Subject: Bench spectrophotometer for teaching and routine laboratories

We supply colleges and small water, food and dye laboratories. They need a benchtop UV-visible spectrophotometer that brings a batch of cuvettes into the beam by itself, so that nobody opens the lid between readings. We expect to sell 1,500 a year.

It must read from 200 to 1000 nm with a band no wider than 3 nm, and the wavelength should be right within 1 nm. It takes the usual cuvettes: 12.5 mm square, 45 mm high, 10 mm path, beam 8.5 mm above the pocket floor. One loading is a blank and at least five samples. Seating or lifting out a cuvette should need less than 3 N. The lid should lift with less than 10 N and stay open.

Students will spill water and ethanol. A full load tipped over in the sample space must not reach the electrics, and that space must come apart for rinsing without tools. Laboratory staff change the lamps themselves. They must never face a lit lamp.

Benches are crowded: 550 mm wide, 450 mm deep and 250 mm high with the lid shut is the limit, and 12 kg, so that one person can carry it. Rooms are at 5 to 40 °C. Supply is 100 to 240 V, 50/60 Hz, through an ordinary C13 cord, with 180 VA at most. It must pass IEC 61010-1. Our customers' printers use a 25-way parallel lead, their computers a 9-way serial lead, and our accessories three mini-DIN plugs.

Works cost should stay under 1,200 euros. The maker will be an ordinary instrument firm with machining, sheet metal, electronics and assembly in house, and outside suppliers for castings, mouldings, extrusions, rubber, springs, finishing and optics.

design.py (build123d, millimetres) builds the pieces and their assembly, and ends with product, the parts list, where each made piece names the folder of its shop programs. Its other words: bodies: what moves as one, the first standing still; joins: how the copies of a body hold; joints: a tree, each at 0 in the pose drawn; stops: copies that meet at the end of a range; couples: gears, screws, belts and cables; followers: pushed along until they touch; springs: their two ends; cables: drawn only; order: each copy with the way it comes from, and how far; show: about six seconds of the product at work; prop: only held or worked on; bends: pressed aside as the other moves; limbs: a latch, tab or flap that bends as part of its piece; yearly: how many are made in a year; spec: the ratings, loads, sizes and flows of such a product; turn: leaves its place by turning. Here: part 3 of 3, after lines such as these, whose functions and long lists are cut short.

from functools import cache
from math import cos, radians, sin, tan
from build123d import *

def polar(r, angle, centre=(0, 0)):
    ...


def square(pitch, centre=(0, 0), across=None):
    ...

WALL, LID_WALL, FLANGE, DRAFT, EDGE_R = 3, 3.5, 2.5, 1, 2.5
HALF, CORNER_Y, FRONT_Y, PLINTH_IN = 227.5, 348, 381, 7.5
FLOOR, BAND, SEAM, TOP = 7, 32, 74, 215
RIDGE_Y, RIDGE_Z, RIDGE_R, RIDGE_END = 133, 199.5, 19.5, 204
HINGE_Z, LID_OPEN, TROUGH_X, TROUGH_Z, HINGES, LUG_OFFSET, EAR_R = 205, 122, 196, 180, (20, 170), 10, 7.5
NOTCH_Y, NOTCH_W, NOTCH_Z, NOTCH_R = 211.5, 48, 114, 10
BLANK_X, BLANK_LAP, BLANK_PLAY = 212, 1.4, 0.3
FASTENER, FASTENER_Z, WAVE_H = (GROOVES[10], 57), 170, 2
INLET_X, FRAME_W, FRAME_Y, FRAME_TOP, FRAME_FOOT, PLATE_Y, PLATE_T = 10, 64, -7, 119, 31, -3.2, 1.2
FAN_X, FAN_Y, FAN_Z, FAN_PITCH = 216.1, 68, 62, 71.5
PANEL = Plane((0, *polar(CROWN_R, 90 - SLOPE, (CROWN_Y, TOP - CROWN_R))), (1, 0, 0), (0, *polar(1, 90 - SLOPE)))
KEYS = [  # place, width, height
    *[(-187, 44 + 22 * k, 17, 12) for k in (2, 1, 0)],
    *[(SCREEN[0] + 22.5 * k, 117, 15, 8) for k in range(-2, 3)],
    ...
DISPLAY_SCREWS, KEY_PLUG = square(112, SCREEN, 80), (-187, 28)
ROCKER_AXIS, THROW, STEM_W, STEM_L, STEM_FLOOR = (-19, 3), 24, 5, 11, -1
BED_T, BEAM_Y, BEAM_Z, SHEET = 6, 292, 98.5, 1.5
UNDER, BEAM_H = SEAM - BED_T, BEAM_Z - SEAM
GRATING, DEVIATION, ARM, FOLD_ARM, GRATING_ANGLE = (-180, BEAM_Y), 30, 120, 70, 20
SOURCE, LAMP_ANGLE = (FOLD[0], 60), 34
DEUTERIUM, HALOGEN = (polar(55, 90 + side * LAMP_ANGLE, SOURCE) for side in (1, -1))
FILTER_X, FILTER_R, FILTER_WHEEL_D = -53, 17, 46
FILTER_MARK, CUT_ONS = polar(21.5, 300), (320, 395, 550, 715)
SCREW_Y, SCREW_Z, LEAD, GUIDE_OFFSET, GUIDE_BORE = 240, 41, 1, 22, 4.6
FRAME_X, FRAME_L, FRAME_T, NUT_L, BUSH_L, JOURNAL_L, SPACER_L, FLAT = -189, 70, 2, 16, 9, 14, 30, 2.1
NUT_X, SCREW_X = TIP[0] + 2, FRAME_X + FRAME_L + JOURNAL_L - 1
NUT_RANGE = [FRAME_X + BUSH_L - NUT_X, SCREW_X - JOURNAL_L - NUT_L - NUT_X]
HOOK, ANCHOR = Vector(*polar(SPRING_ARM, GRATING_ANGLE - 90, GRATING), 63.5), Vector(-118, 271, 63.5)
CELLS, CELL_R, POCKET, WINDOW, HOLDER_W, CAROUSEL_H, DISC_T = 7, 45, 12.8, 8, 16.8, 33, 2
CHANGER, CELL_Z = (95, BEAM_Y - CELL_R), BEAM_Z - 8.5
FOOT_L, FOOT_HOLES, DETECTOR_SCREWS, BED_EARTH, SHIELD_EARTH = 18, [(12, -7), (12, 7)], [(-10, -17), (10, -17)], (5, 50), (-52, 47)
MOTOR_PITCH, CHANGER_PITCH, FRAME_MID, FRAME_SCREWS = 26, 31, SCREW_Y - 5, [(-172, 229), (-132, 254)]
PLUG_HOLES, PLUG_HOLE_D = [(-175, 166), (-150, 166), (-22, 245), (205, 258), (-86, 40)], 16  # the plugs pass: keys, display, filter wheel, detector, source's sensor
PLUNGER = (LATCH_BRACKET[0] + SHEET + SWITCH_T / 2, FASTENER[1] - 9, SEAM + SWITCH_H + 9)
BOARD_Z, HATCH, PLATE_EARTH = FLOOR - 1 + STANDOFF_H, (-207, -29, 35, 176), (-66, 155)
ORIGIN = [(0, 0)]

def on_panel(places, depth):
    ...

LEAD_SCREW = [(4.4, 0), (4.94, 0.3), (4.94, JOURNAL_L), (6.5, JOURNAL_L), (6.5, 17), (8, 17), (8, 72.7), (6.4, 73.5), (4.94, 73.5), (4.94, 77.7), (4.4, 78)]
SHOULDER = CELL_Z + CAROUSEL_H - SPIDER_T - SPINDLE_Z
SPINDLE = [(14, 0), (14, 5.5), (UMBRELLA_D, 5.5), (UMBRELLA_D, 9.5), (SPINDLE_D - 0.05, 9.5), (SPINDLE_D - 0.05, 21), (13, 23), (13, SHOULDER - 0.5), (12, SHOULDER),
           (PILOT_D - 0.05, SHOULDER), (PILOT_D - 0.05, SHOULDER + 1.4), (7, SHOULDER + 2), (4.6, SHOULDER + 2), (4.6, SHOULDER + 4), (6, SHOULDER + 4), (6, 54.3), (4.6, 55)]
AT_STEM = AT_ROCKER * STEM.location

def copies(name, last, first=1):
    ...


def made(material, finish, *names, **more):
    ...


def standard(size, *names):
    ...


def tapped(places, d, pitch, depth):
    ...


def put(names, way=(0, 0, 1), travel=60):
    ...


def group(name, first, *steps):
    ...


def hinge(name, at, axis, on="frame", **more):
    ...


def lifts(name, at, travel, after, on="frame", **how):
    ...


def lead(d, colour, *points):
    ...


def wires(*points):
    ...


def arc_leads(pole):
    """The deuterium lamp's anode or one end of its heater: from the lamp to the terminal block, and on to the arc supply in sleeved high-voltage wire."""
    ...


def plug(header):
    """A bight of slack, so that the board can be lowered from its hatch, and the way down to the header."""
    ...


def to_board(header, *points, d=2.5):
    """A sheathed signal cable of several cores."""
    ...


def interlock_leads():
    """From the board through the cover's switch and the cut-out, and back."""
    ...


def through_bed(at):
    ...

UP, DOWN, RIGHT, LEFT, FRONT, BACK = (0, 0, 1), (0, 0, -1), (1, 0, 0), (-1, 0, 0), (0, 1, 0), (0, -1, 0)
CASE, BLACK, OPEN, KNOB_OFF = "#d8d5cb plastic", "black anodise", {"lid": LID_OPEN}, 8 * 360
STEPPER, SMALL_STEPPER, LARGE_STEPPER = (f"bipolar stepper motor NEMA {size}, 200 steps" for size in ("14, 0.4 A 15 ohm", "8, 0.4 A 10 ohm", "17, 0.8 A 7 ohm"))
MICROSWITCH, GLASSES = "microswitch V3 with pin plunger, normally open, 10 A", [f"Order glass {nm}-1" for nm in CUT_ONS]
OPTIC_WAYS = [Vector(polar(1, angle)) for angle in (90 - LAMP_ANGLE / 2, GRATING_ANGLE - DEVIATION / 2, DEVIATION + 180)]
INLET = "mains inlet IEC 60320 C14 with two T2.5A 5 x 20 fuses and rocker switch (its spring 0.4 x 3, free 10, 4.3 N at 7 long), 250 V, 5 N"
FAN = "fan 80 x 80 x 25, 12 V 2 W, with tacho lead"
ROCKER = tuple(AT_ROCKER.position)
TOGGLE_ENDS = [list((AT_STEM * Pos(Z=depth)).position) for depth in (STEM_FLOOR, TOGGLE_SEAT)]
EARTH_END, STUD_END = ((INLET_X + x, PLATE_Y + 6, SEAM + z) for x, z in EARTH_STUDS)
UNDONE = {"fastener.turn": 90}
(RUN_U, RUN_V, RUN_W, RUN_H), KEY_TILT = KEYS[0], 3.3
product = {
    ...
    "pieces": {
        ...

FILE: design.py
        **made("aluminium 6061-T6", BLACK, "Spindle", threads=[{"male": True, "d": 6, "pitch": 1, "from": [0, 0, SHOULDER + 4], "to": [0, 0, SPINDLE[-1][1]]}]),
        **made("aluminium 6063-T6", BLACK, "Cell holder", "Optic holder", "Slit mount"),
        **made("stainless steel 303", "stainless steel", "Pivot"),
        **made("stainless steel 303", "stainless steel", "Knob", threads=tapped(ORIGIN, 6, 1, 10)),
        **made("stainless steel 303", "stainless steel", "Lead screw", threads=[{"male": True, "d": 8, "pitch": LEAD, "from": [0, 0, LEAD_SCREW[5][1]], "to": [0, 0, LEAD_SCREW[7][1]]}]),
        **made("stainless steel 304", "stainless steel", "Return spring"),
        **made("stainless spring steel 301", "stainless steel", "Cell spring", "Earth spring", "Key dome", flexible=True),
        **made("phosphor bronze", "bronze", "Bush", "Thrust bush"),
        **made("brass C360", "brass", "Drive nut", threads=tapped(ORIGIN, 8, LEAD, NUT_L)),
        **made("FR4", "green plastic", "Main board", "Key board", "Detector board"),
        **standard("ISO7045 M3x6", "Supply screw", "Board screw", "Drive screw", "Bracket screw", "Sensor screw", "Hub screw", "Baffle screw", "Cut-out screw"),
        **standard("ISO7045 M3x8", "Lamp screw", "Frame screw", "Slit screw", "Detector screw", "Cover screw", "Carousel screw"),
        **standard("ISO7045 M3x10", "Motor screw", "Cup screw"), **standard("ISO7045 M3x12", "Block screw"), **standard("ISO7045 M3x16", "Switch screw"),
        **standard("ISO7045 M4x8", "Case screw", "Earth screw"), **standard("ISO7045 M4x16", "Well screw"), **standard("ISO7045 M2x4", "Filter motor screw"),
        **standard("TAPPING 2.2x6", "Panel screw"), **standard("TAPPING 2.9x9.5", "Console screw", "Plate screw", "Knuckle screw"), **standard("TAPPING 4.2x16", "Bed screw"),
        **standard("ISO4026 M3x6", "Set screw", "Adjusting screw"), **standard("ISO4026 M3x4", "Spindle screw"),
        **standard("ISO4032 M3", "Inlet nut", "Hub nut", "Baffle nut", "Switch nut"), **standard("ISO4032 M4", "Earth nut"),
        **standard("ISO2338 3x14", "Key pin"), **standard("ISO2338 4x12", "Tip pin"), **standard("ISO2338 5x14", "Fold pin"),
        **standard("ISO7089 M3", "Console washer"), **standard("ISO7089 M5", "Fold washer"),
        **standard("STUD M4x10", "Earth stud"), **standard("STANDOFF M3x16", "Board standoff"), **standard("FOOT 16x7", "Foot"), **standard("FOOT 16x6", "Plate foot"),
        "Wave washer": {"bought": "two-turn wave spring washer 5.3 x 10, free 3, 30 N at 2 high", "finish": "steel", "grams": 0.25},
        "Thrust washer": {"bought": "single-wave spring washer 5.3 x 10 x 0.2, free 0.8, 9 N at 0.5 high", "finish": "steel", "grams": 0.09},
        "Toothed washer": {"bought": "toothed lock washer DIN 6798 A 4.3", "finish": "zinc steel", "grams": 0.1},
        "Grommet": {"bought": "silicone cable grommet for a 10 mm hole", "finish": "black rubber", "material": "silicone", "grams": 0.3},
        "Split grommet": {"bought": "split silicone cable grommet for a 16 mm hole", "finish": "black rubber", "material": "silicone", "grams": 1.8},
        "Drain hose": {"bought": "silicone hose 8 x 11, 130 long", "finish": "black rubber", "material": "silicone", "grams": 7},
        "Motor spacer": {"bought": "hexagon spacer M3 x 30, male and female", "finish": "brass", "grams": 6,
                         "threads": [{"male": male, "d": 3, "pitch": 0.5, "from": [0, 0, z], "to": [0, 0, z - length]} for male, z, length in ((True, 0, 4), (False, SPACER_L, 7))]},
        "Coupling": {"bought": "Oldham coupling 16 x 20, bores 5", "finish": "aluminium", "grams": 8,
                     "threads": [{"male": False, "d": 3, "pitch": 0.5, "from": [8, 0, z], "to": [2.5, 0, z]} for z in (-5.5, 5.5)]},

        "Receptacle": {"bought": "knurled press-in cam receptacle for a 5 mm quarter-turn stud", "finish": "zinc steel", "material": "steel", "grams": 5},
        "Cover switch": {"bought": MICROSWITCH, "finish": "black plastic", "grams": 6},
        "Switch plunger": {"bought": MICROSWITCH, "finish": "red plastic", "grams": 0.1},
        "Thermal cut-out": {"bought": "bimetal thermal cut-out KSD301, opens at 75 C, 10 A, manual reset", "finish": "aluminium", "grams": 5},
        "Hinge pin": {"bought": "knurled steel pin 3 x 24", "finish": "steel", "material": "steel", "grams": 1.3},
        "Cross pin": {"bought": "centre-grooved pin ISO 8742, 2 x 14", "finish": "steel", "material": "steel", "grams": 0.34},
        "Guide rod": {"bought": "ground steel shaft 4 m6 x 80", "finish": "steel", "material": "steel", "grams": 7.9},
        "Jack post": {"bought": "hexagon jack post for D-sub, 4-40 UNC inside, stud M3 x 6", "finish": "steel", "grams": 0.8, "threads": [{"male": True, "d": 3, "pitch": 0.5, "from": [0, 0, 0], "to": [0, 0, -6]}]},
        "Anchor pin": {"bought": "grooved pin with neck DIN 1469, 3 x 12", "finish": "steel", "grams": 0.6},
        "Fan screw": {"bought": "countersunk self-tapping fan screw 5 x 12", "finish": "zinc steel", "threads": [{"male": True, "d": 5, "pitch": -1.6, "from": [0, 0, -2], "to": [0, 0, -12]}]},
        "Inlet screw": {"bought": "countersunk cross-head screw ISO 7046 M3 x 8", "finish": "zinc steel", "threads": [{"male": True, "d": 3, "pitch": 0.5, "from": [0, 0, -1.3], "to": [0, 0, -8]}]},
        "Fastener": {"bought": "quarter-turn wing stud 5 mm", "finish": "black plastic", "grams": 3},
        "Mains inlet": {"bought": INLET, "finish": "black plastic", "grams": 40},
        "Rocker": {"bought": INLET, "finish": "black plastic", "grams": 2},
        "Toggle plunger": {"bought": INLET, "finish": "white plastic", "material": "PA6", "grams": 0.06},
        "Contact blade": {"bought": INLET, "finish": "brass", "material": "brass C260", "grams": 0.3},
        "Toggle spring": {"bought": INLET, "finish": "steel", "material": "spring steel", "grams": 0.1},
        "Fan": {"bought": FAN, "finish": "black plastic", "material": "PBT-GF30", "grams": 55},
        "Fan rotor": {"bought": FAN, "finish": "black plastic", "grams": 25},
        "Power supply": {"bought": "enclosed power supply 100-240 V to 12 V 150 W with terminal cover", "finish": "aluminium", "grams": 480, "threads": tapped([(-39, 0), (39, 0)], 3, 0.5, 5)},
        "Lamp supply": {"bought": "enclosed deuterium arc supply module, 12 V in, 300 mA out", "finish": "aluminium", "grams": 250, "threads": tapped([(-40, 0), (40, 0)], 3, 0.5, 5)},
        "Motor": {"bought": STEPPER, "finish": "blackened steel", "grams": 140, "threads": tapped(square(MOTOR_PITCH), 3, 0.5, -4.5)},
        "Motor shaft": {"bought": STEPPER, "finish": "steel", "grams": 4},
        "Changer motor": {"bought": LARGE_STEPPER, "finish": "blackened steel", "grams": 270, "threads": tapped(square(CHANGER_PITCH), 3, 0.5, -4.5)},
        "Changer motor shaft": {"bought": LARGE_STEPPER, "finish": "steel", "grams": 6},
        "Filter motor": {"bought": SMALL_STEPPER, "finish": "blackened steel", "grams": 50, "threads": tapped(square(16), 2, 0.4, -3)},
        "Filter motor shaft": {"bought": SMALL_STEPPER, "finish": "steel", "grams": 2},
        "Deuterium lamp": {"bought": "deuterium lamp 30 W on a pre-aligned flange", "finish": "clear", "material": "glass", "grams": 45},
        "Halogen lamp": {"bought": "tungsten halogen lamp G4 6 V 20 W", "finish": "clear", "material": "glass", "grams": 2},
        "Terminal block": {"bought": "shrouded ceramic terminal block, 3 ways, 750 V", "finish": "white plastic", "material": "steatite", "grams": 9},
        "Lamp socket": {"bought": "ceramic socket G4", "finish": "white plastic", "material": "steatite", "grams": 8},
        "Source mirror": {"bought": "concave UV mirror 25 mm, f 40", "finish": "chrome", "material": "glass", "grams": 6},
        "Fold mirror": {"bought": "flat UV mirror 25 mm", "finish": "chrome", "material": "glass", "grams": 6},
        "Grating": {"bought": "aberration-corrected concave holographic grating 25 mm, 1200 lines/mm, arms 120 at 30 degrees", "finish": "chrome", "material": "glass", "grams": 6},
        "Lens": {"bought": "plano-convex fused silica lens 25 mm, f 40", "finish": "clear", "material": "glass", "grams": 4},
        **{f"Order glass {nm}": {"bought": f"long-pass colour glass 10 x 1.5, cut-on {nm} nm", "finish": colour + " plastic", "material": "glass", "grams": 0.3}
           for nm, colour in zip(CUT_ONS, ("#e8ecec", "#e9e6b8", "#d8741e", "#3a0c10"))},
        "Slit": {"bought": "etched air slit 0.25 x 4 in a blackened stainless disc 12.7", "finish": "blackened steel", "material": "stainless steel 304", "grams": 0.1},
        "Photodiode": {"bought": "UV silicon photodiode 10 x 10 in ceramic, quartz window", "finish": "black plastic", "grams": 1.5},
        "Screening can": {"bought": "surface-mount board shield 26.2 x 26.2 x 5, tin plate", "finish": "zinc steel", "material": "steel", "grams": 1.9},
        "Home sensor": {"bought": "reflective optical sensor 5 V", "finish": "black plastic", "grams": 2},
        "Side sensor": {"bought": "side-looking reflective optical sensor 5 V", "finish": "black plastic", "grams": 3},
        "Display": {"bought": "graphic LCD module 320 x 240, 5 V 1 W", "finish": "#8b887c plastic", "grams": 110},
        "Parallel port": {"bought": "D-sub 25 connector, right angle", "finish": "steel", "grams": 15, "threads": tapped([(-23.5, 0), (23.5, 0)], 3, 0.5, -6)},
        "Serial port": {"bought": "D-sub 9 connector, right angle", "finish": "steel", "grams": 8, "threads": tapped([(-12.5, 0), (12.5, 0)], 3, 0.5, -6)},
        "DIN socket": {"bought": "mini-DIN 4 connector, right angle", "finish": "black plastic", "grams": 4},
        "Cuvette": {"bought": "quartz cuvette 12.5 x 12.5 x 45", "finish": "clear", "material": "quartz glass", "grams": 6, "prop": True},
    },
    "bodies": {
        "frame": [],
        "lid": ["Lid-1"], "rocker": ["Rocker-1", "Toggle spring-1"], "toggle": ["Toggle plunger-1"], "fan": ["Fan rotor-1"],
        "lamp cover": ["Lamp cover-1", "Wave washer-1"], "fastener": ["Fastener-1", "Cross pin-1"], "side blank": ["Side blank-1"],
        "shield": ["Lamp shield-1", "Vent baffle-1", *copies("Baffle screw", 2), *copies("Baffle nut", 2)],
        "plunger": ["Switch plunger-1"],
        "source": ["Motor shaft-1", "Optic holder-1", "Optic cup-1", "Cup screw-1", *copies("Adjusting screw", 3), "Source mirror-1", "Set screw-1"],
        "grating": ["Pivot-1", "Optic holder-2", "Optic cup-2", "Cup screw-2", *copies("Adjusting screw", 6, 4), "Grating-1", "Sine bar-1", "Tip pin-1", "Anchor pin-1", "Set screw-2", "Set screw-4"],
        "lead screw": ["Motor shaft-2", "Coupling-1", "Thrust washer-1", "Lead screw-1", "Set screw-6", "Set screw-7"], "nut": ["Drive nut-1"],
        "filter": ["Filter motor shaft-1", "Filter wheel-1", "Set screw-5", *GLASSES],
        "changer": ["Changer motor shaft-1", "Spindle-1", "Key pin-1", "Spindle screw-1"],
        "carousel": [*copies("Cell holder", CELLS), "Carousel top-1", "Carousel floor-1", "Cell spring-1", *copies("Peg", 2), *copies("Carousel screw", 14), *copies("Hub screw", 6), *copies("Hub nut", 6)],
        "knob": ["Knob-1"], "cuvette": ["Cuvette-1"],
    },
    "joins": [  # set screws and the carousel's screws also take thread-locking compound
        *[[a, b, "press"] for a, b in (
            ("Cross pin-1", "Fastener-1"), ("Receptacle-1", "Latch bracket-1"), ("Drain hose-1", "Top case-1"),
            ("Earth stud-1", "Inlet plate-1"), ("Earth stud-2", "Inlet plate-1"), ("Peg-1", "Carousel top-1"), ("Peg-2", "Carousel top-1"),
            ("Bush-1", "Optical bed-1"), ("Bush-2", "Drive frame-1"), ("Guide rod-1", "Drive frame-1"), ("Tip pin-1", "Sine bar-1"), ("Anchor pin-1", "Sine bar-1"),
            ("Anchor pin-2", "Optical bed-1"), ("Fold pin-1", "Optical bed-1"), ("Thrust bush-1", "Drive frame-1"), ("Key pin-1", "Spindle-1"))],
        *[[a, "Bottom plate-1", "press"] for a in ("Earth stud-3", *copies("Board standoff", 8))],  # studs and standoffs clinch into their sheet
        *[[a, b, "press"] for a, b in zip(copies("Hinge pin", 2), copies("Knuckle", 2))],  # the knurl bites into the first lug; it is drawn plain
        ["Halogen lamp-1", "Lamp socket-1", "press"],  # the socket's spring contacts grip its pins
        *[[a, b, "glue"] for a, b in (
            ("Overlay-1", "Console-1"), ("Key spacer-1", "Key board-1"), ("Plate foot-1", "Bottom plate-1"), ("Source mirror-1", "Optic cup-1"), ("Grating-1", "Optic cup-2"), ("Fold mirror-1", "Optic cup-3"),
            ("Lens-1", "Lens block-1"), ("Lens-2", "Lens block-2"), ("Slit-1", "Slit mount-1"), ("Slit-2", "Slit mount-2"))],
        *[[a, "Filter wheel-1", "glue"] for a in GLASSES],
        *[[a, "Optical bed-1", "snap"] for a in copies("Grommet", 2) + copies("Split grommet", 5)],
        *[[a, "Base-1", "glue"] for a in copies("Foot", 3)],
        ["Well plate-1", "Top case-1", "rests"],
        *[[a, "Main board-1", "solder"] for a in ("Parallel port-1", "Serial port-1", *copies("DIN socket", 3))],
        *[[a, "Detector board-1", "solder"] for a in ("Photodiode-1", "Screening can-1")],
    ],
    "joints": [
        hinge("lid", (100, RIDGE_Y, HINGE_Z), RIGHT, range=[0, LID_OPEN], holds_by="hand"),
        hinge("rocker", ROCKER, RIGHT, range=[0, THROW], holds_by=["Toggle plunger-1", "Contact blade-1"]),
        hinge("toggle", TOGGLE_ENDS[1], Plane(AT_STEM).z_dir, "rocker", type="slide", range=[-1.2, 0.3]),
        hinge("fan", (FAN_X - 12, FAN_Y, FAN_Z), RIGHT),
        lifts("lamp cover", (*FASTENER, FASTENER_Z), 100, UNDONE, comes_out=True, holds_by="hand"),
        hinge("fastener", (*FASTENER, FASTENER_Z), UP, "lamp cover", type="turn-slide", range={"turn": [0, 90], "slide": [-0.6, 1]}, holds_by=["Cross pin-1", "Receptacle-1"]),
        hinge("plunger", PLUNGER, UP, type="slide", range=[-0.6, 2]),
        lifts("shield", (*SOURCE, SEAM), 80, {**UNDONE, "lamp cover": 100}, comes_out=True, holds_by="hand"),
        lifts("side blank", (BLANK_X, NOTCH_Y, NOTCH_Z), 85, OPEN, comes_out=True, holds_by="hand"),
        # the steppers keep their places by holding torque, not by a brake
        hinge("source", (*SOURCE, UNDER), UP, holds_by=["Motor shaft-1", "Motor-1"]),
        hinge("lead screw", (SCREW_X, SCREW_Y, SCREW_Z), LEFT, range=[360 * end / LEAD for end in NUT_RANGE]),
        hinge("nut", (NUT_X, SCREW_Y - GUIDE_OFFSET, SCREW_Z), RIGHT, type="slide", range=NUT_RANGE),
        hinge("grating", (*GRATING, UNDER), UP, range=[-22, 24.5]),
        hinge("filter", (FILTER_X, BEAM_Y - FILTER_R, BEAM_Z), RIGHT, holds_by=["Filter motor shaft-1", "Filter motor-1"]),
        hinge("changer", (*CHANGER, UNDER), UP, holds_by=["Changer motor shaft-1", "Changer motor-1"]),
        hinge("knob", (*CHANGER, CELL_Z + CAROUSEL_H), UP, "changer", type="screw", pitch=1, range=[0, KNOB_OFF], comes_out=True, after=OPEN),
        lifts("carousel", (*CHANGER, CELL_Z), 50, {**OPEN, "knob": KNOB_OFF}, "changer", comes_out=True, holds_by="hand"),
        lifts("cuvette", (CHANGER[0], BEAM_Y, CELL_Z), 40, OPEN, "carousel", comes_out=True, holds_by="hand"),  # over its lowest 13 the cell spring holds it
    ],
    "stops": [
        *[{"joint": "lid", "at": at, "between": ["Lid-1", other]} for at, other in ((0, "Top case-1"), (LID_OPEN, "Knuckle-1"), (LID_OPEN, "Knuckle-2"))],
        *[{"joint": "rocker", "at": at, "between": ["Rocker-1", "Mains inlet-1"]} for at in (0, THROW)],
        *[{"joint": "fastener.turn", "at": at, "between": ["Fastener-1", "Lamp cover-1"]} for at in (0, 90)],
        *[{"joint": "nut", "at": at, "between": ["Drive nut-1", end]} for at, end in zip(NUT_RANGE, ("Bush-2", "Thrust bush-1"))],
    ],
    "couples": [{"follows": "nut", "drive": "lead screw", "ratio": LEAD / 360, "between": ["Drive nut-1", "Lead screw-1"]}],
    "followers": [{"joint": joint, "between": pair, "toward": 1} for joint, pair in (
        ("grating", ["Tip pin-1", "Drive nut-1"]), ("fastener.slide", ["Cross pin-1", "Receptacle-1"]), ("plunger", ["Switch plunger-1", "Lamp cover-1"]),
        ("toggle", ["Toggle plunger-1", "Contact blade-1"]))],
    "springs": [{"copy": "Return spring-1", "from": ["grating", list(HOOK)], "to": ["frame", list(ANCHOR)]},
                {"copy": "Toggle spring-1", "from": ["rocker", TOGGLE_ENDS[0]], "to": ["toggle", TOGGLE_ENDS[1]]},
                {"copy": "Wave washer-1", "from": ["lamp cover", [*FASTENER, FASTENER_Z]], "to": ["fastener", [*FASTENER, FASTENER_Z + WAVE_H]]}],
    "bends": [["Cell spring-1", "Cuvette-1"], ["Earth spring-1", "Lamp shield-1"]],
    "limbs": [{"name": "run key", "of": "Key mat-1", "box": [[RUN_U + side * (RUN_W / 2 + 0.3), RUN_V + side * (RUN_H / 2 + 0.3), z] for side, z in ((-1, 0), (1, 9))],
               "at": list(on_panel([(RUN_U - RUN_W / 2 - 0.3, RUN_V)], WALL)[0].position), "axis": list(PANEL.y_dir), "range": [0, KEY_TILT]}],
    "cables": [
        *[lead(2.5, colour, (INLET_X + dx, 24.8, 56), (INLET_X + dx, 38, 54), (28, y, 42), (28, y, 28)) for colour, dx, y in (("brown", 7, 48), ("blue", -7, 56))],
        lead(2.5, "green", (INLET_X, 24.8, 92), (INLET_X - 8, 30, 95), (EARTH_END[0], 24, EARTH_END[2]), EARTH_END),
        lead(2.5, "green", STUD_END, (STUD_END[0] + 3, 22, 88), (33, 45, 62), (28, 64, 42), (28, 64, 28)),
        lead(2.5, "green", STUD_END, (STUD_END[0], 30, 95), (12, 47, 86), (*BED_EARTH, SEAM + 2)),
        lead(2.5, "green", (28, 64, 28), (20, 70, 47), (18, 178, 52), (8, 202, 45)),
        lead(2.5, "green", (28, 64, 28), (22, 74, 45), (-10, 110, 40), (-14, 170, 24), (-50, 171, 14), (*PLATE_EARTH, FLOOR + 4)),
        *[lead(2.5, colour, (28, y, 28), (24, y, 44), *[(u, v + dy, z) for u, v, z in plug("supply")]) for colour, dy, y in (("black", -2.5, 92), ("red", 2.5, 100))],
        *[lead(2.5, colour, (x, 191, 33), (x, 185, 46), *[(u, v + dy, z) for u, v, z in plug("arc supply")]) for colour, x, dy in (("red", 0, -2.5), ("black", -8, 2.5))],
        *interlock_leads(),
        *[wire for pole in (-1, 0, 1) for wire in arc_leads(pole)],
        *wires((-48, 191, 33), (-48, 184, 45), *plug("deuterium")),
        *wires((*HALOGEN, UNDER - 2), (*HALOGEN, UNDER - 8), *plug("halogen")),
        *wires((FAN_X - 25, 105, 50), (170, 110, 52), (0, 122, 52), *plug("fan")),
        lead(1.5, "yellow", (FAN_X - 25, 105, 53), (170, 110, 55), (0, 122, 55), *plug("fan")),
        *wires((SOURCE[0], SOURCE[1] + 17.5, 46), (SOURCE[0] - 4, 95, 48), *plug("source motor")),
        *wires((-76, SCREW_Y - 17.5, SCREW_Z), (-80, 198, 46), *plug("grating motor")),
        *wires((CHANGER[0], CHANGER[1] - 21, 46), (80, 190, 52), (0, 170, 56), *plug("changer motor")),
        *wires((-15, 265, BEAM_Z), (-20, 250, 94), *through_bed(PLUG_HOLES[2]), (-50, 200, 58), *plug("filter motor")),
        to_board("filter sensor", (FILTER_X + 5.5, 246, 80), (-32, 246, 85), *through_bed(PLUG_HOLES[2]), (-55, 200, 62), d=1.5),
        to_board("source sensor", (-94, 56, 80), (-90, 47, 85), *through_bed(PLUG_HOLES[4]), (-110, 36, 56), (-160, 40, 60), d=1.5),
        to_board("grating sensor", (-172, 203, 58), (-166, 190, 56), (-185, 160, 56), d=1.5),
        to_board("changer sensor", *[(CHANGER[0] + 5, CHANGER[1] - r, z) for r, z in ((22, SEAM), (26, 70), (32, 62))], (0, 165, 60), d=1.5),
        to_board("detector", (203, BEAM_Y, 121), (213, 285, 119), (208, 262, 100), *through_bed(PLUG_HOLES[3]), (130, 213, 58), (0, 176, 60)),
        to_board("console", tuple(on_panel([KEY_PLUG], 7.6)[0].position), (-175, 195, 160), *through_bed(PLUG_HOLES[0])),
        to_board("display", tuple(on_panel([(-140, 30)], 10.1)[0].position), (-142, 195, 160), *through_bed(PLUG_HOLES[1])),
    ],
    "order": [
        {"put": ["Base-1"]}, put(copies("Foot", 3), DOWN),
        put(["Power supply-1", "Lamp supply-1"], travel=80), put(copies("Supply screw", 4), DOWN),
        put(["Fan-1", "Fan rotor-1"], travel=80), put(copies("Fan screw", 2), RIGHT), put("Grille-1", RIGHT),
        {"group": "drive motor", "steps": [{"put": ["Motor-2", "Motor shaft-2"]}, put(copies("Motor spacer", 4), LEFT)]},
        group("drive", "Drive frame-1", put("Bush-2", RIGHT, 110),
              {"put": ["Drive nut-1"], "from": DOWN, "travel": 50}, put("Guide rod-1", LEFT, 110), put("Lead screw-1", RIGHT, 110),
              put("Thrust bush-1", RIGHT), put("Thrust washer-1", RIGHT), put("Coupling-1", RIGHT), put("Set screw-6", DOWN),
              put("@drive motor", RIGHT), {"put": copies("Drive screw", 4), "path": [[-8, 0, 0], [0, 0, -60]]}, put("Set screw-7", DOWN)),
        group("sine bar", "Sine bar-1", put(["Pivot-1", "Tip pin-1", "Anchor pin-1"]), put("Set screw-4", (*polar(1, GRATING_ANGLE + 90), 0))),
        *[group(f"optic {k}", f"Optic cup-{k}", put(optic, way), put(f"Optic holder-{k}", -way), put(copies("Adjusting screw", 3 * k, 3 * k - 2), -way), put(f"Cup screw-{k}", -way))
          for k, optic, way in zip((1, 2, 3), ("Source mirror-1", "Grating-1", "Fold mirror-1"), OPTIC_WAYS)],
        group("entrance", "Slit mount-1", put("Slit-1", BACK)), group("exit", "Slit mount-2", put("Slit-2", RIGHT)),
        group("detector", "Detector board-1", put("Photodiode-1", LEFT), put("Screening can-1", RIGHT)),
        group("condenser", "Lens block-1", put("Lens-1", RIGHT)),
        group("collector", "Lens block-2", put("Lens-2", LEFT), put("@detector", RIGHT), put(copies("Detector screw", 2), RIGHT)),
        group("wheel", "Filter wheel-1", put(GLASSES, LEFT)),
        group("latch", "Latch bracket-1", put("Receptacle-1", DOWN, 110)),
        group("bench", "Optical bed-1", put("Bush-1", DOWN), put(["Anchor pin-2", "Fold pin-1", "Earth spring-1"]), put(copies("Toothed washer", 5, 4)), put(copies("Earth screw", 2)),
              put(copies("Grommet", 2)), put(copies("Split grommet", 5, 3), DOWN),
              put(["Motor-1", "Motor shaft-1"], DOWN), put(["Changer motor-1", "Changer motor shaft-1"], DOWN), put(copies("Motor screw", 8)),
              put("@sine bar", DOWN), put("Fold washer-1"),
              *[step for k, way in enumerate(OPTIC_WAYS, 1) for step in (put(f"@optic {k}"), put(f"Set screw-{k}", way, 20))],
              {"put": ["@drive"], "path": [[0, -40, 0], [0, 0, -60]]}, put(copies("Frame screw", 2), DOWN), put("Return spring-1", FRONT, 12),
              put([*copies("Side sensor", 2), "Home sensor-1"]), put([*copies("Sensor screw", 2), "Sensor screw-4"]), put("Side sensor-3", DOWN), put("Sensor screw-3", DOWN),
              put("@latch", travel=100), put(["Filter bracket-1", "Port blank-1"]), put(copies("Bracket screw", 6), travel=100),
              put(["Cover switch-1", "Switch plunger-1"], RIGHT), put("Thermal cut-out-1", LEFT, 20),
              put(copies("Switch screw", 2) + copies("Cut-out screw", 2), RIGHT), put(copies("Switch nut", 4), LEFT),
              put(["Filter motor-1", "Filter motor shaft-1"], RIGHT, 30), put(copies("Filter motor screw", 4), LEFT, 20), put("@wheel", LEFT, 20), put("Set screw-5", FRONT),
              put("@condenser"), put("@collector"), put(copies("Block screw", 4), DOWN), put("@entrance"), put("@exit"), put(copies("Slit screw", 4)),
              put("Monochromator cover-1"), put(copies("Cover screw", 4)),
              put(["Deuterium lamp-1", "Lamp socket-1", "Terminal block-1"]), put(copies("Lamp screw", 6), travel=80), put("Halogen lamp-1")),
        put("@bench", travel=100), put(copies("Bed screw", 6)),
        group("inlet", "Inlet plate-1", put(copies("Earth stud", 2), BACK), put(["Mains inlet-1", "Rocker-1", "Toggle spring-1", "Toggle plunger-1", "Contact blade-1"], BACK), put(copies("Inlet screw", 2), BACK),
              put(copies("Toothed washer", 2), FRONT), put(copies("Inlet nut", 2) + copies("Earth nut", 2), FRONT)),
        put("@inlet"),
        group("keys", "Key board-1", put("Key spacer-1", PANEL.z_dir), put(copies("Key dome", len(KEYS)), PANEL.z_dir), put("Key mat-1", PANEL.z_dir)),
        group("console", "Console-1", put("Display-1", -PANEL.z_dir, 80), put("@keys", -PANEL.z_dir, 80), put(copies("Panel screw", 14), -PANEL.z_dir, 80), put("Overlay-1", PANEL.z_dir)),
        group("top", "Top case-1", put("@console", PANEL.z_dir, 100), put(copies("Console washer", 4), -PANEL.z_dir, 30), put(copies("Console screw", 4), -PANEL.z_dir, 30),
              put(copies("Knuckle", 2)), put(copies("Knuckle screw", 4)), put("Drain hose-1", DOWN, 120)),
        put("@top", travel=130), put(copies("Case screw", 3) + copies("Well screw", 3), travel=160), put("Side blank-1", travel=100),
        put(copies("Split grommet", 2), DOWN, 90),
        group("ports", "Main board-1", put(["Parallel port-1", "Serial port-1", *copies("DIN socket", 3)]), put("Port plate-1", BACK), put(copies("Jack post", 4), BACK)),
        group("electronics", "Bottom plate-1", put(["Earth stud-3", "Plate foot-1", *copies("Board standoff", 8)], DOWN), put("Toothed washer-3"), put("Earth nut-3"),
              put("@ports"), put(copies("Board screw", 8))),
        {"put": ["@electronics"], "path": [[0, 9.5, 0], [0, 0, -60]]}, put(copies("Plate screw", 6), DOWN),
        group("spindle", "Spindle-1", put("Key pin-1")),
        put("@spindle", travel=140), put("Spindle screw-1", RIGHT, 30), put("Well plate-1", travel=150),
        group("carousel", "Carousel top-1", put(copies("Peg", 2)), put("Cell spring-1", DOWN), put(copies("Hub screw", 6)), put(copies("Hub nut", 6), DOWN),
              put(copies("Cell holder", CELLS), DOWN), put(copies("Carousel screw", 7)), put("Carousel floor-1", DOWN), put(copies("Carousel screw", 14, 8), DOWN)),
        put("@carousel", travel=140), put("Knob-1", travel=100), put("Cuvette-1", travel=120),
        put("Lid-1", travel=150), put("Hinge pin-1", LEFT), {"put": ["Hinge pin-2"], "path": [[-30, 0, 0], [0, -15.5, 0], [0, 0, 40]]},
        group("shield", "Lamp shield-1", put("Vent baffle-1"), put(copies("Baffle screw", 2)), put(copies("Baffle nut", 2), DOWN, 90)),
        put("@shield", travel=150),
        group("cover", "Lamp cover-1", put("Wave washer-1"), put("Fastener-1"), put("Cross pin-1", RIGHT)),
        put("@cover", travel=150),
    ],
    "show": [
        {"move": {"lid": LID_OPEN}, "seconds": 1.2},
        {"move": {"cuvette": 40}, "seconds": 0.5}, {"move": {"cuvette": 0}, "seconds": 0.5},
        {"move": {"changer": 360}, "seconds": 1.6},
        {"move": {"lid": 0}, "seconds": 1},
        {"move": {"run key": KEY_TILT}, "seconds": 0.15}, {"move": {"run key": 0}, "seconds": 0.15},
        {"light": True, "seconds": 0.2},
        {"move": {"lead screw": -10 * 360, "source": LAMP_ANGLE, "filter": 120, "fan": 1440}, "seconds": 1.4, "steady": True},
    ],
    "spec": {
        "size": [2 * HALF, 393, RIDGE_Z + RIDGE_R], "volts": 230, "watts": 110,
        "mates": [["Cell holder-1", "cuvette holder"], ["Cuvette-1", "cuvette"]],
        "wetted": ["Cuvette-1"], "meets": ["water", "ethanol"], "range_c": [5, 40],
        "work": [{"drive": "lead screw", "by": "motor", "out": "nut", "travel": 44, "newtons": 3, "rated": 70}],
        "acts": [
            {"act": "rocker switch", "joint": "rocker", "from": 0, "to": THROW, "grip": "Rocker-1", "at": [ROCKER[0], ROCKER[1] - 5, ROCKER[2] - 4], "hold": "Base-1",
             "by": ["Toggle spring-1", ["Toggle plunger-1", "Contact blade-1"]], "curve": [[0, 0], [0.5, 5], [10.5, 3.8], [13.5, -0.8], [23.5, -2.2], [THROW, 5]], "source": "worked"},
            {"act": "lift the lid", "joint": "lid", "from": 0, "to": LID_OPEN, "grip": "Lid-1", "at": [92, 308, 145], "hold": "Base-1",
             "by": [], "curve": [[0, 1.8], [20, 1.9], [60, 1.4], [108, 0], [LID_OPEN, -0.5]], "source": "worked"},
            {"act": "seat a cuvette", "joint": "cuvette", "from": 40, "to": 0, "grip": "Cuvette-1", "at": [CHANGER[0], BEAM_Y, CELL_Z + 41], "hold": "Base-1",
             "by": [["Cell spring-1", "Cuvette-1"]], "curve": [[40, 0], [18, 0], [14, 1.5], [12, 1], [0, 1]], "source": "worked"},
            {"act": "key press", "joint": "run key", "from": 0, "to": KEY_TILT, "grip": "Key mat-1", "at": list(on_panel([(RUN_U, RUN_V)], -1.5)[0].position), "hold": "Base-1",
             "by": ["Key dome-1"], "curve": [[0, 0], [1.3, 0.4], [2, 3.2], [3.1, 2.5], [KEY_TILT, 3.2]], "source": "worked"},
            {"act": "take a cuvette out", "joint": "cuvette", "from": 0, "to": 40, "grip": "Cuvette-1", "at": [CHANGER[0], BEAM_Y, CELL_Z + 41], "hold": "Base-1",
             "by": [["Cell spring-1", "Cuvette-1"]], "curve": [[0, 1.5], [12, 1.5], [18, 0.1], [40, 0.1]], "source": "worked"},
            {"act": "undo the carousel's knob", "joint": "knob", "from": 0, "to": KNOB_OFF, "grip": "Knob-1", "at": [*CHANGER, 134], "hold": "Carousel top-1",
             "by": [["Knob-1", "Carousel top-1"]], "curve": [[0, 300], [20, 5], [KNOB_OFF, 2]], "source": "worked"},
            {"act": "lift the carousel out", "joint": "carousel", "from": 0, "to": 50, "grip": "Carousel top-1", "at": [*CHANGER, CELL_Z + CAROUSEL_H + 1], "hold": "Base-1",
             "by": [], "curve": [[0, 2], [50, 2]], "source": "worked"},
            {"act": "undo the quarter-turn fastener", "joint": "fastener.turn", "from": 0, "to": 90, "grip": "Fastener-1", "at": [*FASTENER, FASTENER_Z + 12], "hold": "Base-1",
             "by": ["Wave washer-1", ["Cross pin-1", "Receptacle-1"]], "curve": [[0, 45], [9, 220], [18, 60], [30, -30], [60, 0], [90, 2]], "source": "worked"},
            {"act": "lift the lamp cover off", "joint": "lamp cover", "from": 0, "to": 100, "grip": "Lamp cover-1", "at": [-144, 86, 209], "hold": "Base-1",
             "by": [], "curve": [[0, 2.3], [100, 2.3]], "source": "worked"},
        ],
    },
}
